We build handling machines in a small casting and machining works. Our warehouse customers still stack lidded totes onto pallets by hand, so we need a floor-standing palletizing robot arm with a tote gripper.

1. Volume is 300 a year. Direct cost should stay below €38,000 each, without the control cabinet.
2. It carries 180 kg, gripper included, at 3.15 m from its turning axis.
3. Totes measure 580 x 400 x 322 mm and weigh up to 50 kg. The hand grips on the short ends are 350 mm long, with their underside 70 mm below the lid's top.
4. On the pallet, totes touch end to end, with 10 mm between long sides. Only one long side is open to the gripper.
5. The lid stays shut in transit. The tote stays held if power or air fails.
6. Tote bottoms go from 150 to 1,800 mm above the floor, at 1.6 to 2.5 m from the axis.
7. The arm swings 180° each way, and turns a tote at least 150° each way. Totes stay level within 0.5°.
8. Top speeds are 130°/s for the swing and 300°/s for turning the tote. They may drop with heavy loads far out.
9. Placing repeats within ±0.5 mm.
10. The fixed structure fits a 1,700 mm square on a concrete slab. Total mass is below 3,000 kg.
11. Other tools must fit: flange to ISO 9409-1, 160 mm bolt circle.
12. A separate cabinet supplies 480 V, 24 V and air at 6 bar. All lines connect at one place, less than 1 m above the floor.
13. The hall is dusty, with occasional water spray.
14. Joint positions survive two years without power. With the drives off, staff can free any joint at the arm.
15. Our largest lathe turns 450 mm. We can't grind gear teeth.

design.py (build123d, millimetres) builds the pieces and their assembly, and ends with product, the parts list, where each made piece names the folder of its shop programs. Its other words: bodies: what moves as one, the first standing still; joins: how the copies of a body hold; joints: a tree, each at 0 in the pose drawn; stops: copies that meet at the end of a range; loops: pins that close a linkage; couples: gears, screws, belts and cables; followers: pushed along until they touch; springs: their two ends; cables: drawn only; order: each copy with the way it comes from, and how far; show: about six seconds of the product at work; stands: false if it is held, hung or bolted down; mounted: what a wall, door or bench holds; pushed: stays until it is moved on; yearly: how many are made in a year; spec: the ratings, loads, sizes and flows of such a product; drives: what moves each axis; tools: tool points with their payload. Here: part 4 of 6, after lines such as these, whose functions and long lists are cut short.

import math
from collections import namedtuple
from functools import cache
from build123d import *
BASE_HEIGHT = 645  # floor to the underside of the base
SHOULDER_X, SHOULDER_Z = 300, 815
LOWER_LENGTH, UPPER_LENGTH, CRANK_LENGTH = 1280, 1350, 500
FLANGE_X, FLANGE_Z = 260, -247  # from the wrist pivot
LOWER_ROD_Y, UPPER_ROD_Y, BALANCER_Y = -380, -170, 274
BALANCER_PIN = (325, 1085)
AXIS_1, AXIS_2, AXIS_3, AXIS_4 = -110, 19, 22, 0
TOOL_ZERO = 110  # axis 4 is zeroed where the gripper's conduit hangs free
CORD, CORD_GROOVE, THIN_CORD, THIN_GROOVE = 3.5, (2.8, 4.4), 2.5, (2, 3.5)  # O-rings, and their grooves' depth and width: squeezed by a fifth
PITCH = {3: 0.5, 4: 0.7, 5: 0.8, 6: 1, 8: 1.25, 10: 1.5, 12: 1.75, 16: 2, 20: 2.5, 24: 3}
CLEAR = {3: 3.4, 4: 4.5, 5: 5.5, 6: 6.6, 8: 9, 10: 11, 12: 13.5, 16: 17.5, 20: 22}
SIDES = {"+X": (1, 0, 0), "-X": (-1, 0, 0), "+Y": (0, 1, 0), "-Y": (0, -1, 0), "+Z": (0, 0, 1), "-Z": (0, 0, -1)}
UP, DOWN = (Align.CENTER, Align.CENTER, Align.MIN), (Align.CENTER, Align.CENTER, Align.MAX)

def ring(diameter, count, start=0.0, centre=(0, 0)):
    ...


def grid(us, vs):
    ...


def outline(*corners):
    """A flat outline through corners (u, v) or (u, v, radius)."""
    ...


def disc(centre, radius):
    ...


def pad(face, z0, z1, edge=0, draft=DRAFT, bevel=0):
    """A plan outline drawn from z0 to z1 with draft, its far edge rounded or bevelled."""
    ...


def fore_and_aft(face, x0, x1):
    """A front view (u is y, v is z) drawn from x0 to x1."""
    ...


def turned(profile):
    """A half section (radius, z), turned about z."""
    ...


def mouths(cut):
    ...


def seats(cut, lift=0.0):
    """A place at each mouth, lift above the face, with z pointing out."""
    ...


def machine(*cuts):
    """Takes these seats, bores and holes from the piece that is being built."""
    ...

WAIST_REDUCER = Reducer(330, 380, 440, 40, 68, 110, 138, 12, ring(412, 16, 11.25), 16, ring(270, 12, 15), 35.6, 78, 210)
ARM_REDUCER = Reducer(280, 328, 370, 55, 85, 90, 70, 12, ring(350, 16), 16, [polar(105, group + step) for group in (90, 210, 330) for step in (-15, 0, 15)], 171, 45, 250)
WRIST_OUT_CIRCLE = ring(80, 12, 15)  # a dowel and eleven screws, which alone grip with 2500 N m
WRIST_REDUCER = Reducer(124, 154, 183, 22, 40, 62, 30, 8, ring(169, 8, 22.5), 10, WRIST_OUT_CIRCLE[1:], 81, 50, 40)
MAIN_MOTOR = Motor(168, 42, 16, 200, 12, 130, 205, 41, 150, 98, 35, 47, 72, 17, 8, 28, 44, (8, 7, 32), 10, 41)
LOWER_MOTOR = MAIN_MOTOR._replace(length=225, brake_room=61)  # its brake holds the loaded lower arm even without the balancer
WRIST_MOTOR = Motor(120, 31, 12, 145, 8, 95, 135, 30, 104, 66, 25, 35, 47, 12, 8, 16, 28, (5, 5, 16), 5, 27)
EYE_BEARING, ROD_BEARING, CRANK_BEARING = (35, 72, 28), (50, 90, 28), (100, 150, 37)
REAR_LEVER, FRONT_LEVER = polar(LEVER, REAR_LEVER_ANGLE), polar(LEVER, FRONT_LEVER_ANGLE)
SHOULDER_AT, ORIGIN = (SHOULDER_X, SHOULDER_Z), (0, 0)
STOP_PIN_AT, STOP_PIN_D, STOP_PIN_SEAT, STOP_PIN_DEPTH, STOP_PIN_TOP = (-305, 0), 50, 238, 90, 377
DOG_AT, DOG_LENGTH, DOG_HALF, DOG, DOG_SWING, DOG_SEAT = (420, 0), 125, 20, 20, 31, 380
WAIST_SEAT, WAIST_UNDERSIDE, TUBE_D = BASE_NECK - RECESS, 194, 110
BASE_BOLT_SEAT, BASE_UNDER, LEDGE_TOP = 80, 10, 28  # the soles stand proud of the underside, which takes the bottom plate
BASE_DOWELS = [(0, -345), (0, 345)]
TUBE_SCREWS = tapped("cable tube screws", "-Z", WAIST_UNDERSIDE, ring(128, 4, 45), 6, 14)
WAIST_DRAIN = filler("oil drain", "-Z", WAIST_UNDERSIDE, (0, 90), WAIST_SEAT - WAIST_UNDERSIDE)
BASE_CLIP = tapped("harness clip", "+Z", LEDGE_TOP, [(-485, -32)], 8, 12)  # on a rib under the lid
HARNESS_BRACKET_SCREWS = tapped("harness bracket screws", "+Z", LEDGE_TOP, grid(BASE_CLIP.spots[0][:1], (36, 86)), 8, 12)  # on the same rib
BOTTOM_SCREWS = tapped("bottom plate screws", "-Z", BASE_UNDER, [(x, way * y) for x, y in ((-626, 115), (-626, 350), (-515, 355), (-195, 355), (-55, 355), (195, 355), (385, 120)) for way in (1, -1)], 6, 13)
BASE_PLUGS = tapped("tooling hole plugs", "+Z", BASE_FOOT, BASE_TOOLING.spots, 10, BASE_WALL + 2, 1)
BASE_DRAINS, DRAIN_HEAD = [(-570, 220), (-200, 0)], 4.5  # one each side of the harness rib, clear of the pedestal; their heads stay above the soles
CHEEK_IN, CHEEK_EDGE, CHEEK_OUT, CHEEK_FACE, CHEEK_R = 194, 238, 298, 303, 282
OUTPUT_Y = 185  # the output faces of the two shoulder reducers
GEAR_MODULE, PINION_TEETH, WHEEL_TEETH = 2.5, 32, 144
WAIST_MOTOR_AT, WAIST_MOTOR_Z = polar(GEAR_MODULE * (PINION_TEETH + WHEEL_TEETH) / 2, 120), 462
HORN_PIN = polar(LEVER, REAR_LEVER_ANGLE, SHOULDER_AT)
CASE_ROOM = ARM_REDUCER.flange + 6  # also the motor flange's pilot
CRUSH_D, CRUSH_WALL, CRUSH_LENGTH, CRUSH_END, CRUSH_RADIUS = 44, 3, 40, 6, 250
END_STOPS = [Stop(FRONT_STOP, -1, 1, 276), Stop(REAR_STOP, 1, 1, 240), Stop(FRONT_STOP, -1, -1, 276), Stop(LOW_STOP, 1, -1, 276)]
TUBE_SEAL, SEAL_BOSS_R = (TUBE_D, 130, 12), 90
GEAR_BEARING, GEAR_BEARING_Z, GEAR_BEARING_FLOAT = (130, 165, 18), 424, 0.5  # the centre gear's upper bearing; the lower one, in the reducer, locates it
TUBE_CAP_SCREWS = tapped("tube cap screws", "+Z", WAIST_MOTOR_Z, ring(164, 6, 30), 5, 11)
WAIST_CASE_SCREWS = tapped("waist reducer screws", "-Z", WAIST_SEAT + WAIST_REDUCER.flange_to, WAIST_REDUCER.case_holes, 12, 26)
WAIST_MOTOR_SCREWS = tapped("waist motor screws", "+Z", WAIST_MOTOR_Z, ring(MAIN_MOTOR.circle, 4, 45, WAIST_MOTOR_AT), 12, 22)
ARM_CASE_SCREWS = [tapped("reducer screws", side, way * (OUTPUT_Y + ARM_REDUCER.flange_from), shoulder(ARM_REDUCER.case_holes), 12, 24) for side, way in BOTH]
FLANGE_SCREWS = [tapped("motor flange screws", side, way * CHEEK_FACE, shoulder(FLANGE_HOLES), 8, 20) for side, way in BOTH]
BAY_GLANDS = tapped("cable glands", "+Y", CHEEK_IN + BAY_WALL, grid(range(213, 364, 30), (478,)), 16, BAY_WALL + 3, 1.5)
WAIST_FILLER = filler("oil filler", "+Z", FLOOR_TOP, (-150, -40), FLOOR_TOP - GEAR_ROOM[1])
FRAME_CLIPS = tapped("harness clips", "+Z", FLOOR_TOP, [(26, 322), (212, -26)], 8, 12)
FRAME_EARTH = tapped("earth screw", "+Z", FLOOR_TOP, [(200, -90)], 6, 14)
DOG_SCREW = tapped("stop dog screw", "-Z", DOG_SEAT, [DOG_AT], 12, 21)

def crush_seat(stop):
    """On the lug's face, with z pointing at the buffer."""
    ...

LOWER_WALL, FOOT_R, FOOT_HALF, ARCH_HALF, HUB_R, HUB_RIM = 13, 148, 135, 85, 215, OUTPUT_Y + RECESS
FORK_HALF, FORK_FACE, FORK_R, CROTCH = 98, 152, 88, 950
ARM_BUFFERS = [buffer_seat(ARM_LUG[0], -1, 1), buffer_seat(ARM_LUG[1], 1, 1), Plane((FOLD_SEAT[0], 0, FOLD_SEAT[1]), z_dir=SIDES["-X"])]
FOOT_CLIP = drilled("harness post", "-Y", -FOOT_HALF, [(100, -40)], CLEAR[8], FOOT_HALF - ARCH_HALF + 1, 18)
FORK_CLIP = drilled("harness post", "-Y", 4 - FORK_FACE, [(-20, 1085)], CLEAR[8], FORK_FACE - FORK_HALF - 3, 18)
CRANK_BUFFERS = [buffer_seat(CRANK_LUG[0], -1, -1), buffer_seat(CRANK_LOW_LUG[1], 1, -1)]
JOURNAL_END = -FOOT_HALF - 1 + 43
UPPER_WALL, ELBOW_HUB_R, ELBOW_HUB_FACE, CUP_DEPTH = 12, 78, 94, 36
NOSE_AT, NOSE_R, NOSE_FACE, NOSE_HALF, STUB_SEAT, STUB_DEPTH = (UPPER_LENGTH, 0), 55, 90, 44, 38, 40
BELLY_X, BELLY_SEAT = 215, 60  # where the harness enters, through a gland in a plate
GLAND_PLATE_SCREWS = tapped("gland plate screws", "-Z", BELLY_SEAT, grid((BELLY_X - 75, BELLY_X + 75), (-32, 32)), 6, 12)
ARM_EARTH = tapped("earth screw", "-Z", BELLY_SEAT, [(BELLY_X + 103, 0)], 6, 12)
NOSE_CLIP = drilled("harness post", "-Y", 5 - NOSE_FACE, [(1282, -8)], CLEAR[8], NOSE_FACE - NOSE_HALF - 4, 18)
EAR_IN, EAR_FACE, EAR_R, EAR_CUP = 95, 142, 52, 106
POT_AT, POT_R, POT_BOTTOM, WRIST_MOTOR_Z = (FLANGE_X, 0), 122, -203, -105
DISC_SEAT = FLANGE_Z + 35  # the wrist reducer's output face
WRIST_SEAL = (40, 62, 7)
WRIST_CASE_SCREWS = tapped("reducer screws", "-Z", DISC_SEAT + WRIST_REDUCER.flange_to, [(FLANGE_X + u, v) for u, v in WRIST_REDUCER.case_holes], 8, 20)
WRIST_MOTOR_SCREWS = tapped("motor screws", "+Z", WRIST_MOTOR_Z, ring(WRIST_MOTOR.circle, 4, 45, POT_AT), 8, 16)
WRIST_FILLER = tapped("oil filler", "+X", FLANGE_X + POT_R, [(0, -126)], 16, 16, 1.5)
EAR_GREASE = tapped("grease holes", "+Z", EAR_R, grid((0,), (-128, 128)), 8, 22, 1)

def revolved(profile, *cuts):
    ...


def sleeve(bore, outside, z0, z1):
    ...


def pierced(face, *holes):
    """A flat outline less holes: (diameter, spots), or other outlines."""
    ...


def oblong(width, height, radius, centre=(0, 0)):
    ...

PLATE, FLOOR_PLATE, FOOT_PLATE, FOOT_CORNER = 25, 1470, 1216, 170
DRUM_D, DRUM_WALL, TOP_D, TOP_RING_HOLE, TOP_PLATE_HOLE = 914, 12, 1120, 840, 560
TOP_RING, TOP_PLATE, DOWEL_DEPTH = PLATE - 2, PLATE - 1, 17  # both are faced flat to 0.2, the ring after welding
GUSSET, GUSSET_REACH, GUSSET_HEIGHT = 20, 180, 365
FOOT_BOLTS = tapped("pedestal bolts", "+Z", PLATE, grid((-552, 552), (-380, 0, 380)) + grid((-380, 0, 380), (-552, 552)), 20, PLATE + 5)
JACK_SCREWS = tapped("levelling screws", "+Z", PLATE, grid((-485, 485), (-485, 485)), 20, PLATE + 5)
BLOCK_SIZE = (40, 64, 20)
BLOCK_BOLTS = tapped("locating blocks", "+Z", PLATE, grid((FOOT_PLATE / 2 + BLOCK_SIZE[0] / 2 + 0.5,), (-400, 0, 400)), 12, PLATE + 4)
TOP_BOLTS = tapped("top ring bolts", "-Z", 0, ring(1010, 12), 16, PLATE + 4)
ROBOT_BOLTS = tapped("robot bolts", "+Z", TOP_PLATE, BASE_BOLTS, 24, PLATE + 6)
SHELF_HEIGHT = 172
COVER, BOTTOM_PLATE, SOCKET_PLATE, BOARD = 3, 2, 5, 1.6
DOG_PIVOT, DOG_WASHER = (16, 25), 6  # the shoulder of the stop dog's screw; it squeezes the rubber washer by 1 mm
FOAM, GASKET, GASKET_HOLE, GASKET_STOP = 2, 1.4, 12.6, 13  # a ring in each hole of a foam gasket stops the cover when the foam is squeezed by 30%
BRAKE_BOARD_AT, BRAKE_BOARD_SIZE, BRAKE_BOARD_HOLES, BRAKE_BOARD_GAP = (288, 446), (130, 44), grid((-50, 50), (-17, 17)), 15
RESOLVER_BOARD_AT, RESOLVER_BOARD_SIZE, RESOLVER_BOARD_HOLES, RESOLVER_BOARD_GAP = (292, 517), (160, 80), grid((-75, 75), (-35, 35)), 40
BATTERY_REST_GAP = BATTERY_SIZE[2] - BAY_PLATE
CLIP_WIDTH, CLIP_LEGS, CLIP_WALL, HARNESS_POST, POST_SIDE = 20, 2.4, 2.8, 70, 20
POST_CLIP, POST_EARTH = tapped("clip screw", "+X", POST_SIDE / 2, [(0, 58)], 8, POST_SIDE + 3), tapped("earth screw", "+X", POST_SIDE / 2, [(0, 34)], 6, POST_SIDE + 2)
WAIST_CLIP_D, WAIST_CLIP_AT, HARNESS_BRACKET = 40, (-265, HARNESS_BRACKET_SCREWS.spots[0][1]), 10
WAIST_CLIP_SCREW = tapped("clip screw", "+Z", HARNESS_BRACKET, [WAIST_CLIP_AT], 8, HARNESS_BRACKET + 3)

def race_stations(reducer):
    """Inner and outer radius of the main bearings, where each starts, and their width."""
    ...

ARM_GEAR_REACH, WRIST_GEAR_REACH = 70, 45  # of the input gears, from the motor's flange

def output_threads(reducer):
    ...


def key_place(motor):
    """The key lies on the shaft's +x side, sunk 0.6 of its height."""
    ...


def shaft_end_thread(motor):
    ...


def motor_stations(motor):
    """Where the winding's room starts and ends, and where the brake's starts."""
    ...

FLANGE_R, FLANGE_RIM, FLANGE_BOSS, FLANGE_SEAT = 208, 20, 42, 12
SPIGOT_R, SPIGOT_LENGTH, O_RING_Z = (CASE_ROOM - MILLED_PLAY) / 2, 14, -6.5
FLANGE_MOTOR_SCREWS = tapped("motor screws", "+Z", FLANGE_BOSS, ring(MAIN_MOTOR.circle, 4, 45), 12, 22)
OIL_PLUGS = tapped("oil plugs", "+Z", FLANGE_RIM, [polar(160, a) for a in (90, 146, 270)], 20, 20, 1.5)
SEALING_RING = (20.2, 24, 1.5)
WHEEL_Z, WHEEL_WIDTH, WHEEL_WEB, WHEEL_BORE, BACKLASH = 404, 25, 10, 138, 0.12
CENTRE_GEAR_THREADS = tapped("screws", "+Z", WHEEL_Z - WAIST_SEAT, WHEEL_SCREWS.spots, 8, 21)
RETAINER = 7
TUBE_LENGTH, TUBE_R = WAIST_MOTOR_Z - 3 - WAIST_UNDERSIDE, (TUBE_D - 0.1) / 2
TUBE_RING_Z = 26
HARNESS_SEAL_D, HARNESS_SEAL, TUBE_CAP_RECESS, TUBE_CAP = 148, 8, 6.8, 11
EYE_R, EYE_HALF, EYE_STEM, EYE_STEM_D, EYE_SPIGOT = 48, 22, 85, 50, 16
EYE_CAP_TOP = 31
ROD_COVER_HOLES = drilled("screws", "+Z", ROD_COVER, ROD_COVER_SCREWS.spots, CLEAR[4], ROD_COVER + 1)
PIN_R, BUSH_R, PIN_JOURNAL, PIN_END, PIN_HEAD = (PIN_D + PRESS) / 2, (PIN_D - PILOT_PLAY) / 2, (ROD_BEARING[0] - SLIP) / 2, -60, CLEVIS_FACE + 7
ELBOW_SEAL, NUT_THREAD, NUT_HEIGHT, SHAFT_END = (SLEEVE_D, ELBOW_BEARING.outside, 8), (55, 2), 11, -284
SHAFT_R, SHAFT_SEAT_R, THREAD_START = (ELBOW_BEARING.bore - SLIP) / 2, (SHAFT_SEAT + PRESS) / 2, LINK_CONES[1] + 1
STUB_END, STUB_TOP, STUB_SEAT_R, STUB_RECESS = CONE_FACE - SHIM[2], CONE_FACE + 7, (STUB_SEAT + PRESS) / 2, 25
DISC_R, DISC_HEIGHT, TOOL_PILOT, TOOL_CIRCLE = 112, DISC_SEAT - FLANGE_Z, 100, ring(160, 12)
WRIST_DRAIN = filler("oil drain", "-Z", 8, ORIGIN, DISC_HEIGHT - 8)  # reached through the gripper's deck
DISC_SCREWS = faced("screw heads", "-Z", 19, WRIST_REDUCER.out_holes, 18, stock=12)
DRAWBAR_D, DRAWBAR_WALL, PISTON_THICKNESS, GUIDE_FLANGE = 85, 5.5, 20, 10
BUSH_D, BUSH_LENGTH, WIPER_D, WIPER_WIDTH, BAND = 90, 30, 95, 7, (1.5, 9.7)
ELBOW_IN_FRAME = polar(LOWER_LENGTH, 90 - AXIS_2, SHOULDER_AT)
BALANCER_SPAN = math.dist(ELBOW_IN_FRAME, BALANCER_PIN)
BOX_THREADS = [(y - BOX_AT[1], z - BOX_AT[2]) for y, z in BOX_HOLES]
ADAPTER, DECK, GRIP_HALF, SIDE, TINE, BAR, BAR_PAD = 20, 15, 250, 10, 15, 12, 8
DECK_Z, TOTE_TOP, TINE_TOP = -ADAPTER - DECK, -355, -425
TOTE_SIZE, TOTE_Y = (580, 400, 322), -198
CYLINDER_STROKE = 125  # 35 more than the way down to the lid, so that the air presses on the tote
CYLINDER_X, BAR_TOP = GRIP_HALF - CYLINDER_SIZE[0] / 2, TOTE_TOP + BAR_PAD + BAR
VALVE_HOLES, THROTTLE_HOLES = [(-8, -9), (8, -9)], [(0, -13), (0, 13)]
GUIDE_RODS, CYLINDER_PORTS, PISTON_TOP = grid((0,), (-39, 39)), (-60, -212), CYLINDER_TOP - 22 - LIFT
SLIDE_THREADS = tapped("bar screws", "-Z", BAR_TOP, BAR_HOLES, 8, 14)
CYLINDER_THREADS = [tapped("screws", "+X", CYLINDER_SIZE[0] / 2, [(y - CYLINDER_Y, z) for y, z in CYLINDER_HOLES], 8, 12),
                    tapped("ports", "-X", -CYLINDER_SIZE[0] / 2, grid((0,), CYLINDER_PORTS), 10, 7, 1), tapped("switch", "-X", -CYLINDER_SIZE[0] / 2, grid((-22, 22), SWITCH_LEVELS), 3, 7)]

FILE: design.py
def make_cylinder_slide():
    with BuildPart() as slide:
        add(pad(oblong(44, 110, 3), BAR_TOP, BAR_TOP + 14, draft=0))
        add([pad(disc(at, 8), BAR_TOP + 5, -135, draft=0) for at in GUIDE_RODS])
        add(turned([(0, BAR_TOP + 5), (8, BAR_TOP + 5), (8, PISTON_TOP - 20), (15.96, PISTON_TOP - 20), (15.96, PISTON_TOP), (0, PISTON_TOP)]))
        machine(SLIDE_THREADS)
    return slide.part


def make_cylinder_switch():
    with BuildPart() as switch:
        extrude(pierced(oblong(26, 8, 1), (CLEAR[3], [ORIGIN])), amount=5)
    return switch.part


def make_push_in_elbow(tube):
    """The tube goes in from +x."""
    r = tube / 2
    with BuildPart() as elbow:
        add(turned([(0, -tube), (r + 2, -tube), (r + 2, 0), (r + 3, 0), (r + 3, tube + 15, 4), (0, tube + 15)]))
        add(hexagon(tube + 7, 5))
        add(Plane((0, 0, r + 11), z_dir=(1, 0, 0)) * turned([(0, 0), (r + 2.5, 0), (r + 2.5, 20), (r, 20), (r, 12), (0, 12)]))
    return elbow.part


SIGNAL_BOX_AT, SIGNAL_BOX_SIZE, SIGNAL_BOX_HOLES = (185, -310), (60, 72, 18), [(-20, -28), (20, 28)]


def make_signal_box():
    with BuildPart() as box:
        add(pad(oblong(*SIGNAL_BOX_SIZE[:2], 4), 0, SIGNAL_BOX_SIZE[2], 2, 0))
        with Locations(*SIGNAL_BOX_HOLES):
            Cylinder(1.7, 40, mode=Mode.SUBTRACT)
    return box.part


def make_valve():
    """5/2 with two coils: it stays where it is if the power fails."""
    with BuildPart() as valve:
        Box(84, 27, 18, align=UP)
        with Locations((-59, 6), (59, 6)):
            Box(34, 40, 18, align=UP)
        add([Plane((x, way * 13, 9), z_dir=(0, way, 0)) * hexagon(12, 14) for x, way in ((-9.5, 1), (9.5, 1), (0, -1))])
        with Locations(*VALVE_HOLES):
            Cylinder(1.65, 40, mode=Mode.SUBTRACT)
    return valve.part


def make_throttle():
    """In-line speed controller with a pilot check valve and a twin outlet."""
    with BuildPart() as throttle:
        add(pad(oblong(20, 56, 6), 0, 18, 2, 0))
        add(turned([(0, 17), (6, 17), (6, 30), (8, 30), (8, 42, 2), (0, 42)]))
        with Locations(*THROTTLE_HOLES):
            Cylinder(1.7, 40, mode=Mode.SUBTRACT)
    return throttle.part


def make_tote_sensor():
    with BuildPart() as sensor:
        add(turned([(0, -45), (10, -45), (10, 12), (0, 12)]))
        add(hexagon(24, 4))
    return sensor.part


def make_tote():
    length, width, height = TOTE_SIZE
    rim, wall = TINE_TOP - TOTE_TOP, 2 * (GRIP_HALF + SIDE) - 4
    with BuildPart() as tote:
        loft([Plane.XY.offset(-height) * oblong(474, 316, 16), Plane.XY.offset(-30) * oblong(wall + 6, 366, 16)])
        add(pad(oblong(length, width, 14), -4, -36, draft=0))
        with Locations(*[(way * (length + wall - 8) / 4, 0, rim) for way in (-1, 1)]):  # the hand grips, which lie on the tines
            Box((length - wall + 8) / 2 - 4, width - 50, -rim - 30, align=UP)
        add([fore_and_aft(outline((way * 154, 6 - height), (way * 161, 6 - height), (way * 186, -34), (way * 178, -34)), x - 3, x + 3) for x in range(-200, 201, 50) for way in (-1, 1)])
        loft([Plane.XY.offset(4 - height) * oblong(468, 310, 13), Plane.XY * oblong(wall + 4, 364, 13)], mode=Mode.SUBTRACT)
    return tote.part


def make_tote_lid():
    """Two leaves that close in a zigzag, with their hinge knuckles."""
    length, width, _ = TOTE_SIZE
    zigzag = [(-160, -30), (-110, -30), (-70, 30), (70, 30), (110, -30), (160, -30)]
    with BuildPart() as lid:
        add(pad(oblong(length - 4, width - 4, 12), -4, 0, draft=0))
        add(pad(outline(*zigzag, *[(x, y + 4) for x, y in zigzag[::-1]]), 0, -2, draft=0), mode=Mode.SUBTRACT)
        with Locations(*grid(range(-220, 221, 110), (9 - width / 2, width / 2 - 9))):
            Box(84, 12, 1.5, align=UP)
    return lid.part


# ---------------------------------------------------------------- standard parts
SOCKET_HEADS = {3: (5.5, 2.5), 4: (7, 3), 5: (8.5, 4), 6: (10, 5), 8: (13, 6), 10: (16, 8), 12: (18, 10), 16: (24, 14)}  # head, key
HEXAGON_HEADS = {12: (18, 7.5), 16: (24, 10), 20: (30, 12.5), 24: (36, 15)}  # across flats, height
BUTTON_HEADS = {4: (7.6, 2.2, 2.5), 6: (10.5, 3.3, 4), 8: (14, 4.4, 5), 10: (17.5, 5.5, 6)}  # head, height, key


def hexagon(flats, height):
    return pad(outline(*ring(flats / math.cos(math.radians(30)), 6)), 0, height, draft=0)


def key_socket(flats, top, depth):
    add(Pos(0, 0, top - depth) * hexagon(flats, depth + 1), mode=Mode.SUBTRACT)


def shank(d, length):
    return [(0, -length), (d / 2 - 0.5, -length), (d / 2, 0.5 - length)]


@cache
def cap_screw(d, length):
    head, key = SOCKET_HEADS[d]
    with BuildPart() as screw:
        add(turned([*shank(d, length), (d / 2, 0), (head / 2, 0), (head / 2, 0.9 * d), (head / 2 - 0.1 * d, d), (0, d)]))
        key_socket(key, d, 0.55 * d)
    return screw.part


@cache
def button_screw(d, length):
    head, height, key = BUTTON_HEADS[d]
    with BuildPart() as screw:
        add(turned([*shank(d, length), (d / 2, 0), (head / 2, 0), (head / 2, 0.2 * height), (0.38 * head, 0.7 * height), (0.22 * head, height), (0, height)]))
        key_socket(key, height, 0.6 * height)
    return screw.part


@cache
def sunk_screw(d, length):
    with BuildPart() as screw:
        add(turned([*shank(d, length), (d / 2, -0.62 * d), (1.12 * d, 0), (0, 0)]))
        key_socket({8: 5, 12: 8}[d], 0, 0.44 * d)
    return screw.part


@cache
def hexagon_bolt(d, length):
    with BuildPart() as bolt:
        add(turned([*shank(d, length), (d / 2, 0), (0, 0)]))
        add(hexagon(*HEXAGON_HEADS[d]))
    return bolt.part


@cache
def hexagon_nut(d, flats, height):
    with BuildPart() as nut:
        add(hexagon(flats, height))
        Cylinder(d / 2, height, align=UP, mode=Mode.SUBTRACT)
    return nut.part


@cache
def washer(bore, outside, thickness):
    return revolved(sleeve(bore, outside, 0, thickness))


@cache
def dowel(d, length):
    return revolved([(0, 0), (0.4 * d, 0), (d / 2, 0.1 * d), (d / 2, length - 0.1 * d), (0.4 * d, length), (0, length)])


@cache
def o_ring(bore, cord):
    with BuildPart() as seal:
        Torus((bore + cord) / 2, cord / 2)
    return seal.part


@cache
def standoff(length):
    d, flats = 3, 5.5
    with BuildPart() as post:
        add(hexagon(flats, length))
        Cylinder(d / 2, 2 * d, align=DOWN)
        with Locations((0, 0, length)):
            Cylinder(d / 2, 2 * d, align=DOWN, mode=Mode.SUBTRACT)
    return post.part


# ---------------------------------------------------------------- list of pieces
WHITE, TEAL, BLACK, ZINC, ANODISED = "#f1eee6 paint", "#1f9aa5 paint", "black plastic", "zinc steel", "aluminium"
MILD, TOUGH, ALUMINIUM, STAINLESS = "mild steel S235", "alloy steel 42CrMo4", "aluminium 6061-T6", "stainless steel 304"
PIECES = {}


def made(material, finish, *names):
    PIECES.update({name: {"folder": name.lower().replace(" ", "_"), "material": material, "finish": finish} for name in names})


def bought(article, *parts):
    """parts: name, material, finish, grams, and any threads."""
    for name, material, finish, grams, *threads in parts:
        PIECES[name] = {"bought": article, "material": material, "finish": finish, "grams": grams, **({"threads": threads} if threads else {})}


def thread(male, d, z0, z1, pitch=0, at=ORIGIN):
    return {"male": male, "d": d, "pitch": pitch or PITCH[d], "from": [*at, z0], "to": [*at, z1]}


def threads_of(*cuts):
    return [{"male": False, "d": cut.d, "pitch": cut.inner or PITCH[cut.d], "from": list(at), "to": list(Vector(at) - Vector(SIDES[cut.side]) * cut.depth)} for cut in cuts for at in mouths(cut)]


def servo_motor(kind, article, motor, *grams):
    parts = [("housing", "aluminium", WHITE), ("stator", "electrical steel and copper", "copper"), ("bearing", "steel", "steel"), ("brake", "steel", "blackened steel"),
             ("resolver", "steel and copper", "steel"), ("cover", "aluminium", WHITE), ("seal", "rubber FKM", "black rubber")]
    bought(article, *[(f"{kind} motor {part}", *rest, g) for (part, *rest), g in zip(parts, grams)], (f"{kind} motor rotor", "steel", "steel", grams[-1], *threads_of(shaft_end_thread(motor))))


def cycloidal_reducer(kind, article, reducer, case, carrier, bearing, seal, gear, *gear_threads):
    bought(article, (f"{kind} reducer case", "steel", "steel", case), (f"{kind} reducer carrier", "steel", "steel", carrier, *([] if reducer is ARM_REDUCER else threads_of(output_threads(reducer)))),
           (f"{kind} reducer bearing", "steel", "steel", bearing), (f"{kind} reducer seal", "rubber FKM", "black rubber", seal), (f"{kind} reducer input gear", "steel", "steel", gear, *gear_threads))


def rolling_bearing(name, article, outer, inner):
    bought(article, *[(f"{name} bearing {which} ring", "bearing steel 100Cr6", "ground steel", grams) for which, grams in (("outer", outer), ("inner", inner))])


made(MILD, TEAL, "Floor plate", "Foot plate", "Drum", "Gusset", "Top ring", "Top plate", "Cable shelf")
made("ductile iron", WHITE, "Base", "Frame", "Lower arm", "Crank", "Drive rod", "Upper arm", "Elbow link", "Tilt housing", "Motor flange")
made("cast steel", WHITE, "Rod eye")
made("structural steel S355", WHITE, "Lower rod tube", "Upper rod tube", "Balancer barrel", "Balancer head", "Balancer end", "Drawbar socket", "Drawbar plug", "Stop dog", "Stop pin")
made("structural steel S355", "chrome", "Drawbar")
made(ALUMINIUM, WHITE, "Board cover", "Battery lid", "Battery rest", "Cable cover")
made(MILD, WHITE, "Crush cup", "Crush cap", "Eye ring")
made(ALUMINIUM, WHITE, "Tube cap")
made("steel C45", WHITE, "Eye cap", "Rod cover", "Hub cap", "Wrist cap")
made("steel C45", "blackened steel", "Cable tube", "Piston", "Turning disc")
made(TOUGH, "blackened steel", "Stud", "Balancer stud", "Stud spacer", "Pinion retainer", "Ring retainer", "Elbow sleeve", "Wrist shaft", "Wrist retainer")
made(TOUGH, WHITE, "Elbow shaft", "Clevis pin", "Clevis bush", "Link pin", "Stud keeper")
made(TOUGH, "steel", "Waist gear", "Waist pinion")
made("acetal (POM)", "white plastic", "Spring guide")
made("spring steel", "blackened steel", "Outer spring", "Inner spring")
made(MILD, "#d9c48f paint", "Base lid")
made(MILD, ZINC, "Locating block", "Connector plate", "Conduit post", "Box bracket", "Conduit holder", "Bottom plate", "Gland plate", "Harness post")
made(MILD, WHITE, "Rear conduit bracket", "Front conduit bracket")
made("rubber NBR", "black rubber", "Button membrane", "Slot grommet", "Lid pad", "Friction washer", "Harness seal")
made("foam", "black rubber", "Connector gasket", "Bottom gasket", "Base lid gasket", "Board cover gasket", "Battery lid gasket")  # closed-cell NBR foam
made("PA6", BLACK, "Button guard")
made("FR4", "green plastic", "Brake release board", "Measurement board")
made(ALUMINIUM, ANODISED, "Tool adapter", "Gripper deck", "Side plate", "Tine", "Tine spacer", "Clamp bar", "Tie bar")
made(STAINLESS, "stainless steel", "Apron")
made(MILD, ZINC, "Harness bracket")
PIECES["Elbow shaft"]["threads"] = [thread(True, NUT_THREAD[0], SHAFT_END, THREAD_START, NUT_THREAD[1])]
PIECES["Foot plate"]["threads"] = [thread(False, 20, PLATE, 0, at=at) for at in JACK_SCREWS.spots]

servo_motor("Main", "AC servo motor 480 V 5.5 kW, 30 N m, 70 N m peak, to 4000 rpm, oil-tight, with resolver and 24 V brake 40 N m", MAIN_MOTOR, 4900, 9400, 290, 2700, 180, 650, 12, 6600)
servo_motor("Lower arm", "AC servo motor 480 V 5.5 kW, 30 N m, 70 N m peak, to 4000 rpm, oil-tight, with resolver and 24 V brake 55 N m", LOWER_MOTOR, 5300, 9400, 290, 4100, 180, 650, 12, 6750)
servo_motor("Wrist", "AC servo motor 480 V 1.5 kW, 7 N m, 20 N m peak, to 4500 rpm, oil-tight, with resolver and 24 V brake 9 N m", WRIST_MOTOR, 1750, 2850, 80, 850, 180, 280, 7, 1950)

cycloidal_reducer("Waist", "hollow cycloidal reducer RV-320C, 35.6 : 1, 3136 N m, 7840 N m peak, main bearings 20580 N m", WAIST_REDUCER, 29000, 42000, 2200, 150, 4000, *threads_of(CENTRE_GEAR_THREADS))
cycloidal_reducer("Arm", "cycloidal reducer RV-450E, 171 : 1, 4410 N m, 11025 N m peak, main bearings 8820 N m", ARM_REDUCER, 21000, 41000, 1600, 130, 500)
cycloidal_reducer("Wrist", "cycloidal reducer RV-60N, 81 : 1, 600 N m, 1500 N m peak, main bearings 2000 N m", WRIST_REDUCER, 3300, 4900, 280, 40, 100)
rolling_bearing("Eye", "sealed spherical roller bearing BS2-2207-2RS, 35 x 72 x 28", 200, 320)
rolling_bearing("Rod", "sealed spherical roller bearing BS2-2210-2RS, 50 x 90 x 28", 270, 430)
rolling_bearing("Crank", "sealed spherical roller bearing 23020-2RS, 100 x 150 x 37", 850, 1400)
rolling_bearing("Gear", "deep groove ball bearing 61826, 130 x 165 x 18", 430, 500)
rolling_bearing("Elbow", "taper roller bearing 30212, 60 x 110 x 23.75", 290, 590)
rolling_bearing("Wrist", "taper roller bearing 32008, 40 x 68 x 19", 89, 181)
for seal_name, seal_size, seal_grams in (("Tube seal", TUBE_SEAL, 85), ("Elbow seal", ELBOW_SEAL, 75), ("Wrist seal", WRIST_SEAL, 27)):
    bought("rotary shaft seal {} x {} x {}, type A, nbr".format(*seal_size), (seal_name, "rubber NBR", "black rubber", seal_grams))
bought("bore circlip DIN 472 72 x 2.5, groove 75 x 2.65", ("Eye circlip", "spring steel", "blackened steel", 20))
bought("bore circlip DIN 472 90 x 3, groove 93.5 x 3.15", ("Rod circlip", "spring steel", "blackened steel", 33))
PIECES["Eye circlip"]["flexible"] = PIECES["Rod circlip"]["flexible"] = True
bought("parallel key DIN6885 A 8 x 7 x 32, steel C45", ("Main motor key", "steel C45", "steel", 13))
bought("parallel key DIN6885 A 5 x 5 x 16, steel C45", ("Wrist motor key", "steel C45", "steel", 3))
bought("self-locking shaft nut FU11, M55x2", ("Shaft nut", "steel", "steel", 160, thread(False, NUT_THREAD[0], 0, NUT_HEIGHT, NUT_THREAD[1])))
bought("screw plug DIN908 M20x1.5, steel, hexagon socket 10", ("Oil plug", "steel", WHITE, 42, thread(True, 20, 0, -14, 1.5)))
bought("flat sealing ring DIN 7603 20 x 24 x 1.5, copper, for M20", ("Sealing ring", "copper", "copper", 2))
bought("taper screw plug DIN906 M16x1.5, steel, hexagon socket 8, coated with thread sealant", ("Taper plug", "steel", ZINC, 13, thread(True, 16, 0, -10, 1.5)))
bought("taper screw plug DIN906 M8x1, steel, hexagon socket 4, coated with thread sealant", ("Grease plug", "steel", WHITE, 2, thread(True, 8, 0, -8, 1)))
bought("taper screw plug DIN906 M10x1, steel, hexagon socket 5, coated with thread sealant", ("Blanking plug", "steel", WHITE, 4, thread(True, 10, 0, -8, 1)))
bought("breather drain M20x1.5, IP66, hexagon 24, nickel-plated brass", ("Drain vent", "brass", "nickel", 28, thread(True, 20, 0, -9, 1.5)))
bought("lifting eye bolt DIN580 M12, forged steel, thread lock", ("Eye bolt", "steel", WHITE, 150, thread(True, 12, 0, -20.5)))
bought("push-in elbow M16x1.5 for 12 mm tube", ("Drain elbow", "brass", "nickel", 45, thread(True, 16, 0, -12, 1.5)))
bought("self-sealing oil coupling, bulkhead M20x1.5, for 12 mm tube", ("Oil bulkhead", "brass", "nickel", 90, thread(True, 20, 0, -22, 1.5)))
bought("sintered breather plug M12", ("Breather", "brass", "brass", 18, thread(True, 12, 0, -12)))
bought("shim ring 25 x 35 x 1, steel, DIN 988", ("Wrist shim", "steel", "steel", 4))
bought(f"shim ring 7 x {GASKET_STOP} x {GASKET}, steel, DIN 988", ("Gasket stop", "steel", "steel", 1))
bought("split rubber grommet for a 48 mm hole, 48 x 22, 24 mm wall", ("Cheek grommet", "rubber NBR", "black rubber", 55))
bought("crimp ring terminal M6, yellow, 4-6 mm2", ("Earth terminal", "copper", "tin", 2))
bought("serrated lock washer DIN 6798 A 6.4", ("Earth washer", "spring steel", ZINC, 0.4))
bought("split cable gland M40x1.5, polyamide, with a slit insert for five cables", ("Harness gland", "PA6", BLACK, 45, thread(True, 40, 0, -14, 1.5)))
bought("split lock nut M40x1.5, hexagon 50, 7 thick, polyamide", ("Gland nut", "PA6", BLACK, 8, thread(False, 40, 0, 7, 1.5)))
bought("shoulder screw ISO 7379 16 x 25, M12, thread lock", ("Shoulder screw", "steel", "blackened steel", 88, thread(True, 12, 0, -18)))
bought(f"wrapped bush {DRAWBAR_D} x {BUSH_D} x {BUSH_LENGTH}, ISO 3547, steel-backed bronze with a PTFE lining", ("Drawbar bush", "bronze", "bronze", 155))
bought(f"rod wiper {DRAWBAR_D} x {WIPER_D} x {WIPER_WIDTH}/10, metal case, nbr", ("Wiper", "rubber NBR", "black rubber", 30))
bought("piston guide band 9.7 x 1.5, bronze-filled PTFE, cut from the roll", ("Piston band", "PTFE", "#6b5a3c plastic", 30))
PIECES["Piston band"]["flexible"] = True
for bundle in (22, 28, 40):
    bought(f"P-clip {bundle} mm, band {CLIP_WIDTH} wide, rubber-lined steel, M8", (f"Harness clip {bundle}", "steel", ZINC, bundle))
bought(f"cable clip {WAIST_CLIP_D} mm, legs on the centre line, band {CLIP_WIDTH} wide, rubber-lined steel, M8", ("Waist clip", "steel", ZINC, 40))
PIECES["Cable gland"] = {"bought": "GLAND M16"}
bought("oil drain coupling M20x1.5 with dust cap", ("Drain coupling", "steel", BLACK, 160, thread(True, 20, 0, -14, 1.5)))
bought("polyurethane stop buffer 50 x 30, 90 Shore A, on a steel disc with stud M10", ("Buffer", "rubber", "black rubber", 110, thread(True, 10, 0, -20)))
for post_length in (BATTERY_REST_GAP, BRAKE_BOARD_GAP, RESOLVER_BOARD_GAP):
    bought(f"board spacer M3 x {post_length}, stud and tapped end, brass",
           (f"Standoff {post_length}", "brass", "brass", 0.2 * post_length, thread(True, 3, 0, -6), thread(False, 3, post_length, post_length - 6)))
bought("primary lithium battery pack 7.2 V 3.6 Ah in a hard case, with fuse, diode, lead and in-line plug", ("Battery", "plastic", BLACK, 60))
bought("heavy-duty modular connector 24 B, bulkhead housing, earthed frame, 3 modules of 4 poles 830 V 40 A and 3 of 12 poles 250 V 10 A", ("Power socket", "aluminium", "grey paint", 380))
bought("M23 flange socket, 12 poles", ("Round socket", "brass", "nickel", 70))
bought("air bulkhead union M20x1.5, 10 bar", ("Air bulkhead", "brass", "brass", 90, thread(True, 20, 0, -22, 1.5)))
bought("thin panel nut M20x1.5, hexagon 24, 3 thick, brass", ("Panel nut M20", "brass", "nickel", 5, thread(False, 20, 0, 3, 1.5)))
bought("thin panel nut M22x1.5, hexagon 27, 5 thick, brass", ("Panel nut M22", "brass", "nickel", 11, thread(False, 22, 0, 5, 1.5)))
bought("LED signal lamp 24 V 2 W, amber, M22", ("Lamp", "PC", "#e8a04a plastic", 60, thread(True, 22, 0, -22, 1.5)))
bought("conduit clamp NW 48, polyamide", ("Conduit clamp", "PA6", BLACK, 210))
bought("junction box 225 x 125 x 110, IP66, with terminals and glands", ("Junction box", "aluminium", "#b9b6ad paint", 1300, *[thread(False, 6, 0, 13, at=at) for at in BOX_THREADS]),
       ("Junction box lid", "aluminium", "#b9b6ad paint", 400))
bought(f"guided air cylinder, bore 32, stroke {CYLINDER_STROKE}, cushioned, 6 bar", ("Cylinder body", "aluminium", ANODISED, 2100, *threads_of(*CYLINDER_THREADS)),
       ("Cylinder slide", "steel", "chrome", 1400, *threads_of(SLIDE_THREADS)))
bought("reed switch for cylinders, 24 V", ("Cylinder switch", "plastic", BLACK, 8))
bought("push-in elbow M10x1 for 6 mm tube", ("Air elbow", "brass", BLACK, 14, thread(True, 10, 0, -6, 1)))
bought("double-solenoid air valve 5/2, 24 V 2.5 W, with push-in fittings and silencers", ("Valve", "aluminium", BLACK, 220))
bought("in-line speed controller with pilot check valve, 6 mm tube", ("Throttle", "plastic", BLACK, 45))
bought("distribution box for sensors and valves, 8 ports M8, 24 V, IP67", ("Signal box", "plastic", BLACK, 90))
bought("diffuse photoelectric sensor M20x1.5, 24 V", ("Tote sensor", "brass", "nickel", 70, thread(True, 20, 0, -45, 1.5)))
bought("attached-lid tote 580 x 400 x 322", ("Tote", "PP", "#6b6343 plastic", 2900), ("Tote lid", "PP", "#6b6343 plastic", 800))
PIECES["Tote"]["prop"] = PIECES["Tote lid"]["prop"] = True

BASE = Pos(0, 0, BASE_HEIGHT)
FRAME = BASE * Rot(0, 0, AXIS_1)
SHOULDER = FRAME * Pos(SHOULDER_X, 0, SHOULDER_Z)
LOWER, CRANK = SHOULDER * Rot(0, AXIS_2, 0), SHOULDER * Rot(0, AXIS_3, 0)
ELBOW = LOWER * Pos(0, 0, LOWER_LENGTH) * Rot(0, -AXIS_2, 0)
UPPER = ELBOW * Rot(0, AXIS_3, 0)
NOSE = UPPER * Pos(UPPER_LENGTH, 0, 0)
WRIST = NOSE * Rot(0, -AXIS_3, 0)
TOOL = WRIST * Pos(FLANGE_X, 0, FLANGE_Z) * Rot(0, 0, TOOL_ZERO + AXIS_4)
CRANK_PIN, TAIL_PIN = CRANK * Pos(-CRANK_LENGTH, 0, 0), UPPER * Pos(-CRANK_LENGTH, 0, 0)
ROD = CRANK_PIN * Rot(0, AXIS_2 - AXIS_3, 0)
pivot = lambda link, at, y: link * Pos(at[0], y, at[1])
HORN_STUD, REAR_STUD, BALANCER_STUD = pivot(FRAME, HORN_PIN, LOWER_ROD_Y), pivot(ELBOW, REAR_LEVER, LOWER_ROD_Y), pivot(FRAME, BALANCER_PIN, BALANCER_Y)
FRONT_STUD, WRIST_STUD = pivot(ELBOW, FRONT_LEVER, UPPER_ROD_Y), pivot(WRIST, FRONT_LEVER, UPPER_ROD_Y)
LOWER_ROD, UPPER_ROD = HORN_STUD * Rot(0, AXIS_2, 0), FRONT_STUD * Rot(0, 90 + AXIS_3, 0)
BARREL = pivot(ELBOW, ORIGIN, BALANCER_Y) * Rot(0, math.degrees(math.atan2(BALANCER_PIN[0] - ELBOW_IN_FRAME[0], BALANCER_PIN[1] - ELBOW_IN_FRAME[1])), 0)
DRAWBAR = BARREL * Pos(0, 0, BALANCER_SPAN) * Rot(0, 180, 0)
WAIST, WAIST_MOTOR = FRAME * Pos(0, 0, WAIST_SEAT), FRAME * Pos(*WAIST_MOTOR_AT, WAIST_MOTOR_Z) * Rot(0, 0, 180)
LEFT, RIGHT, FLIP = Plane(ORIGIN, x_dir=(-1, 0, 0), z_dir=(0, 1, 0)).location, Rot(90, 0, 0), Rot(180, 0, 0)  # z points out to that side, y up
LEFT_MOTOR, RIGHT_MOTOR = [SHOULDER * side * Pos(0, 0, CHEEK_FACE + FLANGE_BOSS) for side in (LEFT, RIGHT)]
FLANGE_MOTOR = WRIST * Pos(*POT_AT, WRIST_MOTOR_Z) * Rot(0, 0, 180)
rise = lambda z: Pos(0, 0, z)
point = lambda place, *at: [round(c, 4) for c in (place * Pos(*(at or (0, 0, 0)))).position]
heading = lambda place, way=(0, 0, 1): [round(c, 7) for c in ((place * Pos(*way)).position - place.position).normalized()]

# ---------------------------------------------------------------- copies, bodies and joins, in the order of assembly
PLACES, BODIES, JOINS = {}, {"base": []}, []
STANDARDS = {"Cap screw": "ISO4762", "Button screw": "ISO7380", "Sunk screw": "ISO10642", "Bolt": "ISO4017", "Washer": "ISO7089", "Nut": "ISO4032", "Dowel": "ISO2338", "O-ring": "ORING"}
PAINTED_OVER = ("Cap screw M8x30", "Cap screw M12x35", "Sunk screw M12x40", "Sunk screw M12x50", "Button screw M6x16", "Button screw M6x20", "Button screw M10x25")
# Cap screws are class 12.9, and the long ones are locked by their preload; small, button and sunk screws, and those in shafts and gears, go in with thread lock
LOCKED = ("Button screw", "Sunk screw", "Cap screw M3", "Cap screw M5", "Cap screw M8x30", "Cap screw M10x30", "Cap screw M10x35", "Cap screw M10x50", "Bolt M20x50")
WASHERS = {16: (17, 30, 3), 20: (21, 37, 3), 24: (25, 44, 4)}


def fit(name, body, *places):
    """Adds copies of a piece to a body, and gives their names."""
    kind, _, size = name.rpartition(" ")
    if kind in STANDARDS:
        finish = {"finish": WHITE if name in PAINTED_OVER else ZINC} if "screw" in kind else {}
        name += ", thread lock" if name.startswith(LOCKED) else ""
        PIECES.setdefault(name, {"bought": f"{STANDARDS[kind]} {size}", **finish})
    before = len(PLACES.setdefault(name, []))
    PLACES[name] += places
    copies = [f"{name}-{before + k + 1}" for k in range(len(places))]
    BODIES.setdefault(body, []).extend(copies)
    return copies


def step(copies, place, travel, way=(0, 0, 1)):
    return {"put": copies, "from": heading(place, way), "travel": travel}


def last(name):
    return f"{name}-{len(PLACES[name])}"


def put(name, body, places, travel=0, way=(0, 0, 1), **joined):
    """One step: the copies come from their own way; joined: the join, and the piece whose last copy they are joined to."""
    places = places if isinstance(places, list) else [places]
    copies = fit(name, body, *places)
    JOINS.extend([copy, last(other), how] for how, other in joined.items() for copy in copies)
    return step(copies, places[0], travel, way) if travel else {"put": copies}


def screws(kind, length, body, place, holes, grip):
    """Screws for the tapped holes of the piece at that place; their heads stand grip above it."""
    return put(f"{kind} M{holes.d}x{length}", body, [place * seat for seat in seats(holes, grip)], length + 5)


def bolts(length, place, holes, grip):
    """Each washer and bolt comes in from its own side of the pedestal."""
    steps = put(f"Washer M{holes.d}", "base", [place * seat for seat in seats(holes, grip)]), screws("Bolt", length, "base", place, holes, grip + WASHERS[holes.d][2])
    return [{"put": [copy], "path": [[0, 0, SIDES[holes.side][2] * (length + 30)], [0 if holes is ROBOT_BOLTS else x, 2 * y, 0]]} for each in steps for copy, (x, y) in zip(each["put"], holes.spots)]


def group(name, steps, place, travel, way=(0, 0, 1)):
    return [{"group": name, "steps": steps}, step(["@" + name], place, travel, way)]


def rings(name, outer_body, inner_body, place, travel):
    return step(fit(f"{name} bearing outer ring", outer_body, place) + fit(f"{name} bearing inner ring", inner_body, place), place, travel)


def reducer_steps(kind, reducer, case_body, case, carrier_body, carrier, *more):
    """A reducer takes an O-ring on its pilot and one in its output face."""
    parts = (fit(f"{kind} reducer case", case_body, case) + fit(f"{kind} reducer bearing", case_body, *[case * rise(z) for z in race_stations(reducer)[2]])
             + fit(f"{kind} reducer seal", case_body, case * rise(9)) + fit(f"{kind} reducer carrier", carrier_body, carrier))
    return [{"put": [*parts, *more]}, put(f"O-ring {reducer.pilot - 6}x{CORD}", case_body, case * rise(reducer.pilot_seal), 140, SIDES["+Z" if reducer.pilot_seal > reducer.flange_to else "-Z"]),
            put(f"O-ring {reducer.face_seal}x{CORD}", carrier_body, carrier * rise(CORD_GROOVE[0] / 2), 20, SIDES["-Z"])]


def clip_place(link, at, out, run):
    """At a harness clip's screw, with z pointing out of its seat and y along the cables."""
    return link * Plane(at, x_dir=Vector(run).cross(Vector(SIDES[out])), z_dir=SIDES[out]).location


def post_place(link, hole, half, out):
    """On the inner wall behind that hole, with x toward the link's open side."""
    x, z = hole.spots[0]
    return link * Plane((x, -half, z), x_dir=out, z_dir=SIDES["+Y"]).location


Post = namedtuple("Post", "place screw")
POSTS = {name: Post(post_place(link, hole, half, out), link * seats(hole)[0]) for name, link, hole, half, out in (
    ("foot", LOWER, FOOT_CLIP, ARCH_HALF, (2, 0, 1)), ("fork", LOWER, FORK_CLIP, FORK_HALF, (4, 0, -1)), ("nose", UPPER, NOSE_CLIP, NOSE_HALF, SIDES["+Z"]))}
Clip = namedtuple("Clip", "body bundle place way")  # way: -1 if the harness runs against the clip's y
CLIPS = {
    "base": Clip("base", 40, clip_place(BASE, mouths(BASE_CLIP)[0], "+Z", SIDES["+X"]), 1),
    "shelf": Clip("frame", 28, clip_place(FRAME, mouths(FRAME_CLIPS)[0], "+Z", SIDES["+Y"]), 1),
    "floor": Clip("frame", 28, clip_place(FRAME, mouths(FRAME_CLIPS)[1], "+Z", SIDES["+X"]), 1),
    "foot": Clip("lower arm", 28, clip_place(POSTS["foot"].place, mouths(POST_CLIP)[0], "+X", SIDES["+Y"]), -1),
    "fork": Clip("lower arm", 28, clip_place(POSTS["fork"].place, mouths(POST_CLIP)[0], "+X", SIDES["+Y"]), -1),
    "nose": Clip("upper arm", 22, clip_place(POSTS["nose"].place, mouths(POST_CLIP)[0], "+X", SIDES["-Y"]), -1),
}


def terminal_place(link, hole, toward):
    return link * Plane(mouths(hole)[0], x_dir=SIDES[toward], z_dir=SIDES[hole.side]).location


# Earth straps bridge the bearings of shoulder and elbow
EARTHS = {"floor": ("frame", terminal_place(FRAME, FRAME_EARTH, "+X")), "foot": ("lower arm", terminal_place(POSTS["foot"].place, POST_EARTH, "+Y")),
          "fork": ("lower arm", terminal_place(POSTS["fork"].place, POST_EARTH, "-Y")), "belly": ("upper arm", terminal_place(UPPER, ARM_EARTH, "-Y"))}


def earth_steps(body, place):
    """The serrated washer bites through the paint."""
    return [put("Earth washer", body, place, 20), put("Earth terminal", body, place * rise(0.7), 20), put("Cap screw M6x12", body, place * rise(1.7), 17)]


def post_steps(*names):
    return [each for name in names for each in (put("Harness post", CLIPS[name].body, POSTS[name].place, 150, SIDES["+X"]), put("Sunk screw M8x60", CLIPS[name].body, POSTS[name].screw, 65))]


def harness_steps():
    """The harness is drawn into the finished arm with its sleeve, its clips, its bracket and its gland plate on it."""
    bracket = BASE * rise(LEDGE_TOP)
    held = [put("Harness bracket", "base", bracket), put("Waist clip", "base", clip_place(bracket, mouths(WAIST_CLIP_SCREW)[0], "+Z", SIDES["-X"]), 40),
            screws("Button screw", 12, "base", bracket, WAIST_CLIP_SCREW, CLIP_LEGS)]
    steps = [{"group": "harness bracket", "steps": held}, {"put": ["@harness bracket"], "path": [[-118, 0, 0], [0, 0, 40], [-400, 0, 0]]},
             screws("Button screw", 20, "base", BASE, HARNESS_BRACKET_SCREWS, HARNESS_BRACKET)]
    steps += [each for body, bundle, place, _ in CLIPS.values() for each in (put(f"Harness clip {bundle}", body, place, 15), put("Button screw M8x12", body, place * rise(CLIP_LEGS), 15))]
    mouth = FRAME * rise(WAIST_MOTOR_Z)
    steps += [put("Harness seal", "frame", mouth, 20), put("Tube cap", "frame", mouth, 20), screws("Cap screw", 20, "frame", FRAME, TUBE_CAP_SCREWS, TUBE_CAP)]
    plate, entry = UPPER * rise(BELLY_SEAT - COVER), UPPER * Pos(BELLY_X, 0, BELLY_SEAT)
    inlet = [put("Gland plate", "upper arm", plate), put("Harness gland", "upper arm", entry * FLIP * rise(COVER), 20), put("Gland nut", "upper arm", entry, 20)]
    steps += [*group("gland plate", inlet, UPPER, 30, SIDES["-Z"]), screws("Button screw", 12, "upper arm", UPPER, GLAND_PLATE_SCREWS, COVER)]
    return steps + [each for body, place in EARTHS.values() for each in earth_steps(body, place)]


def motor_steps(kind, motor, body, rotor_body, place, length, reach=0, clock=0):
    """A motor takes its key, gear and O-ring on the bench, and is screwed to its seat; without a reach, the gear is the waist pinion."""
    shaft, name = place * Rot(0, 0, clock), f"{kind} motor"
    parts = [copy for part in ("housing", "stator", "brake", "resolver", "cover") for copy in fit(f"{name} {part}", body, place)] + fit(f"{name} seal", body, place * FLIP)
    parts += fit(f"{name} bearing", body, place * rise(3), place * rise(motor_stations(motor)[1])) + fit(f"{name} rotor", rotor_body, shaft)
    steps = [{"put": parts}, put("Wrist motor key" if motor is WRIST_MOTOR else "Main motor key", rotor_body, shaft * key_place(motor).location, 20)]
    if reach:
        steps += [put("Wrist reducer input gear" if motor is WRIST_MOTOR else "Arm reducer input gear", rotor_body, shaft, 60, SIDES["-Z"])]
    else:
        steps += [put("Waist pinion", rotor_body, shaft, 60, SIDES["-Z"]), put("Pinion retainer", rotor_body, shaft * FLIP * rise(motor.tip + 1), 30)]
    steps += [screws("Cap screw", length, rotor_body, shaft, shaft_end_thread(motor), reach - motor.tip if reach else RETAINER + 1),
              put(f"O-ring {motor.pilot - 4}x{THIN_CORD}", body, place * rise(-3.75), 90, SIDES["-Z"])]
    return group(rotor_body.replace("rotor", "motor"), steps, place, 120)


def pedestal_steps():
    foot, ring_at, top = rise(PLATE), rise(BASE_HEIGHT - TOP_PLATE - TOP_RING), rise(BASE_HEIGHT - TOP_PLATE)
    weldment = [put("Foot plate", "base", foot), put("Drum", "base", rise(2 * PLATE), 50, weld="Foot plate")]
    weldment += [put("Gusset", "base", Rot(0, 0, a) * Pos(DRUM_D / 2, GUSSET / 2, 2 * PLATE) * RIGHT, 50, (1, 1, 0), weld="Drum") for a in (45, 135, 225, 315)]
    JOINS.extend([f"Gusset-{k + 1}", "Foot plate-1", "weld"] for k in range(4))
    weldment += [put("Cable shelf", "base", rise(SHELF_HEIGHT), 100, SIDES["-X"], weld="Drum"), put("Top ring", "base", ring_at, 50, weld="Drum")]
    jacks = [foot * seat for seat in seats(JACK_SCREWS)]
    return [put("Floor plate", "base", rise(0)), put("Locating block", "base", [Pos(*at) for at in mouths(BLOCK_BOLTS)], 30), screws("Bolt", 40, "base", rise(0), BLOCK_BOLTS, BLOCK_SIZE[2]),
            *group("pedestal", weldment, foot, 100), put("Nut M20", "base", jacks, 30), screws("Bolt", 60, "base", foot, JACK_SCREWS, 60 - PLATE), *bolts(50, rise(0), FOOT_BOLTS, PLATE),
            put("Top plate", "base", top, 50), *bolts(50, top, TOP_BOLTS, TOP_RING), put("Dowel 20x40", "base", [top * Pos(*at, TOP_PLATE - DOWEL_DEPTH) for at in BASE_DOWELS], 40, press="Top plate")]


DRAIN_ELBOW = BASE * Plane(mouths(WAIST_DRAIN)[0], x_dir=SIDES["-X"], z_dir=SIDES["-Z"]).location
STOP_DOG = FRAME * Pos(*DOG_AT, DOG_SEAT - DOG_PIVOT[1])


def crush_stop_steps():
    return [each for stop in END_STOPS for seat in [FRAME * crush_seat(stop).location]
            for each in (put("Crush cup", "frame", seat, 30), put("Button screw M10x25", "frame", seat * rise(CRUSH_END), 80), put("Crush cap", "frame", seat, 20, press="Crush cup"))]


def waist_steps():
    wheel, tube, bottom = FRAME * rise(WHEEL_Z), BASE * rise(WAIST_UNDERSIDE), BASE * rise(BASE_UNDER - 2 * GASKET)
    reducer = [*reducer_steps("Waist", WAIST_REDUCER, "frame", WAIST, "base", BASE * rise(WAIST_SEAT), *fit("Waist reducer input gear", "centre gear", WAIST)),
               put("Waist gear", "centre gear", wheel, 50), screws("Cap screw", 30, "centre gear", WAIST, CENTRE_GEAR_THREADS, WHEEL_WEB), rings("Gear", "frame", "centre gear", FRAME * rise(GEAR_BEARING_Z), 30)]
    JOINS.append(["Gear bearing inner ring-1", "Waist reducer input gear-1", "press"])
    floor = [put("Bottom plate", "base", bottom * rise(-BOTTOM_PLATE)), put("Drain vent", "base", [bottom * Pos(*at, -BOTTOM_PLATE) * FLIP for at in BASE_DRAINS], 20),
             put("Panel nut M20", "base", [bottom * Pos(*at) for at in BASE_DRAINS], 20)]
    waist = [put("Frame", "frame", FRAME), *crush_stop_steps(),
             put("Stud", "frame", HORN_STUD * RIGHT, 60, press="Frame"), put("Balancer stud", "frame", BALANCER_STUD * LEFT, 110, SIDES["-Z"], press="Frame"),
             put("Friction washer", "frame", STOP_DOG * rise(DOG), 50, SIDES["-Z"]), put("Stop dog", "stop dog", STOP_DOG, 50, SIDES["-Z"]), put("Shoulder screw", "frame", FRAME * seats(DOG_SCREW)[0], 50),
             put("Tube seal", "frame", FRAME * rise(WAIST_MOTOR_Z - 2) * FLIP, 30, SIDES["-Z"], press="Frame"), *group("waist reducer", reducer, FRAME, 220, SIDES["-Z"]),
             screws("Cap screw", 50, "frame", FRAME, WAIST_CASE_SCREWS, WAIST_REDUCER.flange_to - WAIST_REDUCER.flange_from),
             *group("base", [put("Base", "base", BASE), put("Stop pin", "base", BASE * Pos(*STOP_PIN_AT), 100, press="Base"),
                             put("Blanking plug", "base", [BASE * seat for seat in seats(BASE_PLUGS)], 20)], BASE, 200, SIDES["-Z"]),
             screws("Cap screw", 70, "base", BASE * rise(WAIST_SEAT), output_threads(WAIST_REDUCER), WAIST_SEAT - WAIST_UNDERSIDE),
             *group("cable tube", [put("Cable tube", "base", tube), put(f"O-ring {TUBE_D - 4}x{THIN_CORD}", "base", tube * rise(TUBE_RING_Z), TUBE_LENGTH)], tube, 480, SIDES["-Z"]),
             screws("Cap screw", 20, "base", BASE, TUBE_SCREWS, 8), put("Drain elbow", "base", DRAIN_ELBOW, 20), put("Taper plug", "frame", FRAME * seats(WAIST_FILLER)[0], 20),
             put("Cable gland", "frame", [pivot(FRAME, at, CHEEK_IN) * RIGHT for at in BAY_GLANDS.spots], 100),
             *gasket_steps("Bottom gasket", "base", bottom, "-Z", BASE, BOTTOM_SCREWS, 2), *group("bottom plate", floor, bottom, 30, SIDES["-Z"]),
             screws("Button screw", 16, "base", BASE, BOTTOM_SCREWS, BOTTOM_PLATE + 2 * GASKET)]
    return [*group("waist", waist, BASE, 100), *bolts(110, rise(BASE_HEIGHT - TOP_PLATE), ROBOT_BOLTS, BASE_BOLT_SEAT),
            *motor_steps("Main", MAIN_MOTOR, "frame", "rotor 1", WAIST_MOTOR, 30, clock=120 + 180 / PINION_TEETH), screws("Cap screw", 35, "frame", FRAME, WAIST_MOTOR_SCREWS, MAIN_MOTOR.flange)]

def shoulder_steps():
    arms = [put("Lower arm", "lower arm", LOWER), *[put("Buffer", "lower arm", LOWER * seat.location, 30) for seat in ARM_BUFFERS], *post_steps("foot", "fork")]
    crank = [put("Crank", "crank", CRANK), *[put("Buffer", "crank", CRANK * seat.location, 30) for seat in CRANK_BUFFERS],
             rings("Crank", "lower arm", "crank", LOWER * LEFT * rise(JOURNAL_END - CRANK_BEARING[2] / 2), 60)]
    JOINS.append(["Crank bearing inner ring-1", "Crank-1", "glue"])  # retaining compound
    arms += group("crank", crank, CRANK, 100, SIDES["-Y"])
    steps = group("lower arm and crank", arms, FRAME, 800, (1, 0, 1.4))
    for k, (side, body, link, motor) in enumerate(((LEFT, "lower arm", LOWER, LEFT_MOTOR), (RIGHT, "crank", CRANK, RIGHT_MOTOR))):
        case, carrier, flange = SHOULDER * side * rise(OUTPUT_Y), link * side * rise(OUTPUT_Y), SHOULDER * side * rise(CHEEK_FACE)
        plugs = [flange * seat for seat in seats(OIL_PLUGS, SEALING_RING[2])]
        steps += [*group(f"reducer {k + 2}", reducer_steps("Arm", ARM_REDUCER, "frame", case, body, carrier), case, 150),
                  put("Cap screw M16x120", body, [carrier * Pos(*at, ARM_REDUCER.height) for at in ARM_REDUCER.out_holes], 160),
                  screws("Cap screw", 50, "frame", FRAME, ARM_CASE_SCREWS[k], ARM_REDUCER.flange_to - ARM_REDUCER.flange_from),
                  *group(f"motor flange {k + 2}", [put("Motor flange", "frame", flange), put(f"O-ring {CASE_ROOM - 6}x{CORD}", "frame", flange * rise(O_RING_Z), 20, SIDES["-Z"])], flange, 50),
                  screws("Cap screw", 30, "frame", FRAME, FLANGE_SCREWS[k], FLANGE_SEAT), put("Sealing ring", "frame", [flange * seat for seat in seats(OIL_PLUGS)], 20),
                  put("Oil plug", "frame", plugs[:2], 30), put("Drain coupling", "frame", plugs[2], 30),
                  *motor_steps(*(("Lower arm", LOWER_MOTOR), ("Main", MAIN_MOTOR))[k], "frame", f"rotor {k + 2}", motor, 50, ARM_GEAR_REACH), screws("Cap screw", 35, "frame", flange, FLANGE_MOTOR_SCREWS, MAIN_MOTOR.flange)]
    return steps


def eye_steps(name, outer_body, inner_body, place, width):
    return [rings(name, outer_body, inner_body, place * LEFT, 70), put(f"{name} circlip", outer_body, place * LEFT * rise(width / 2 + 0.1), 40)]


def eye_cap_steps(eye, body, stud):
    cover = stud * rise(EYE_HALF)
    return [put("Eye ring", eye, cover, 20), put("Button screw M4x10", eye, [cover * seat for seat in seats(ROD_COVER_HOLES)], 15),
            put("Eye cap", body, stud, 30), put("Sunk screw M12x40", body, stud * rise(EYE_CAP_TOP), 45)]


def rod_cover_steps(rod, body, stud, screw):
    cover = stud * rise(EYE_HALF)
    return [put("Ring retainer", body, stud, 30), put(f"Sunk screw M12x{screw}", body, cover, screw + 5), put("Rod cover", rod, cover, 20),
            put("Button screw M4x10", rod, [cover * seat for seat in seats(ROD_COVER_HOLES)], 15)]


# Each eye's machined side, its y, looks away from its stud
LOWER_EYES = (LOWER_ROD * Rot(0, 0, 180), LOWER_ROD * rise(LOWER_LENGTH) * FLIP)
UPPER_EYES = (UPPER_ROD, UPPER_ROD * rise(UPPER_LENGTH) * FLIP)


def levelling_rod(body, ends, *carriers):
    tube = body.capitalize() + " tube"
    weldment = [put(tube, body, ends[0]), *[put("Rod eye", body, end, 40, SIDES["-Z"], weld=tube) for end in ends]]
    return weldment + [each for end, carrier in zip(ends, carriers) for each in eye_steps("Eye", body, carrier, end, EYE_BEARING[2])]


def arm_steps():
    """The upper arm hangs from a crane until the drive rod is pinned."""
    arm = [put("Upper arm", "upper arm", UPPER), *post_steps("nose")]
    for side in (LEFT, RIGHT):
        arm += [rings("Elbow", "upper arm", "lower arm", UPPER * side * rise(ELBOW_HUB_FACE - CUP_DEPTH), 60),
                put("Elbow seal", "upper arm", UPPER * side * rise(ELBOW_HUB_FACE - 1) * FLIP, 30, SIDES["-Z"], press="Upper arm")]
    rod = [put("Drive rod", "drive rod", ROD), *eye_steps("Rod", "drive rod", "crank", ROD, ROD_BEARING[2]), *eye_steps("Rod", "drive rod", "upper arm", ROD * rise(LOWER_LENGTH), ROD_BEARING[2])]
    steps = [*group("upper arm", arm, LOWER, 400), put("Elbow shaft", "lower arm", ELBOW * LEFT, 460, press="Lower arm"), put("Elbow sleeve", "lower arm", ELBOW * LEFT, 220, SIDES["-Z"]),
             *group("drive rod", rod, CRANK, 300, SIDES["-X"])]
    for body, pin in (("crank", CRANK_PIN), ("upper arm", TAIL_PIN)):
        steps += [put("Clevis pin", body, pin * LEFT, 160, press=body.capitalize()), put("Clevis bush", body, pin * RIGHT, 80), put("Sunk screw M12x50", body, pin * RIGHT * rise(PIN_HEAD), 55)]
    return steps


def wrist_steps():
    case, carrier = WRIST * Pos(*POT_AT, DISC_SEAT), TOOL * rise(DISC_HEIGHT)
    wrist = [put("Tilt housing", "wrist", WRIST), put("Stud", "wrist", WRIST_STUD * RIGHT, 60, press="Tilt housing")]
    for side in (LEFT, RIGHT):
        wrist += [put("Wrist seal", "wrist", WRIST * side * rise(EAR_IN + 1), 60, press="Tilt housing"), rings("Wrist", "wrist", "upper arm", WRIST * side * rise(EAR_CUP), 60)]
    wrist += [*group("wrist reducer", reducer_steps("Wrist", WRIST_REDUCER, "wrist", case, "disc", carrier), case, 120, SIDES["-Z"]),
              screws("Cap screw", 35, "wrist", WRIST, WRIST_CASE_SCREWS, WRIST_REDUCER.flange_to - WRIST_REDUCER.flange_from), put("Turning disc", "disc", TOOL, 40, SIDES["-Z"]),
              screws("Cap screw", 35, "disc", carrier, output_threads(WRIST_REDUCER), DISC_HEIGHT - DISC_SCREWS.level),
              put("Dowel 10x30", "disc", carrier * Pos(*WRIST_OUT_CIRCLE[0], -15), 60, SIDES["-Z"], press="Turning disc"),
              put("Taper plug", "disc", TOOL * seats(WRIST_DRAIN)[0], 20), put("Taper plug", "wrist", WRIST * seats(WRIST_FILLER, -1)[0], 20),
              put("Grease plug", "wrist", [WRIST * seat for seat in seats(EAR_GREASE, -1)], 20),
              *motor_steps("Wrist", WRIST_MOTOR, "wrist", "rotor 4", FLANGE_MOTOR, 30, WRIST_GEAR_REACH), screws("Cap screw", 25, "wrist", WRIST, WRIST_MOTOR_SCREWS, WRIST_MOTOR.flange)]
    steps = group("wrist", wrist, UPPER, 250, SIDES["+X"])
    for side in (LEFT, RIGHT):
        steps += [put("Wrist shaft", "upper arm", NOSE * side, 100, press="Upper arm"),
                  put("Wrist shim", "upper arm", NOSE * side * rise(STUB_END), 30), put("Wrist retainer", "upper arm", NOSE * side, 30),
                  put("Sunk screw M12x100", "upper arm", NOSE * side * rise(STUB_TOP), 120), put("Nut M12", "upper arm", NOSE * side * rise(NOSE_HALF) * FLIP, 20),
                  put("Wrist cap", "wrist", WRIST * side * rise(EAR_FACE), 30, press="Tilt housing")]
    return steps
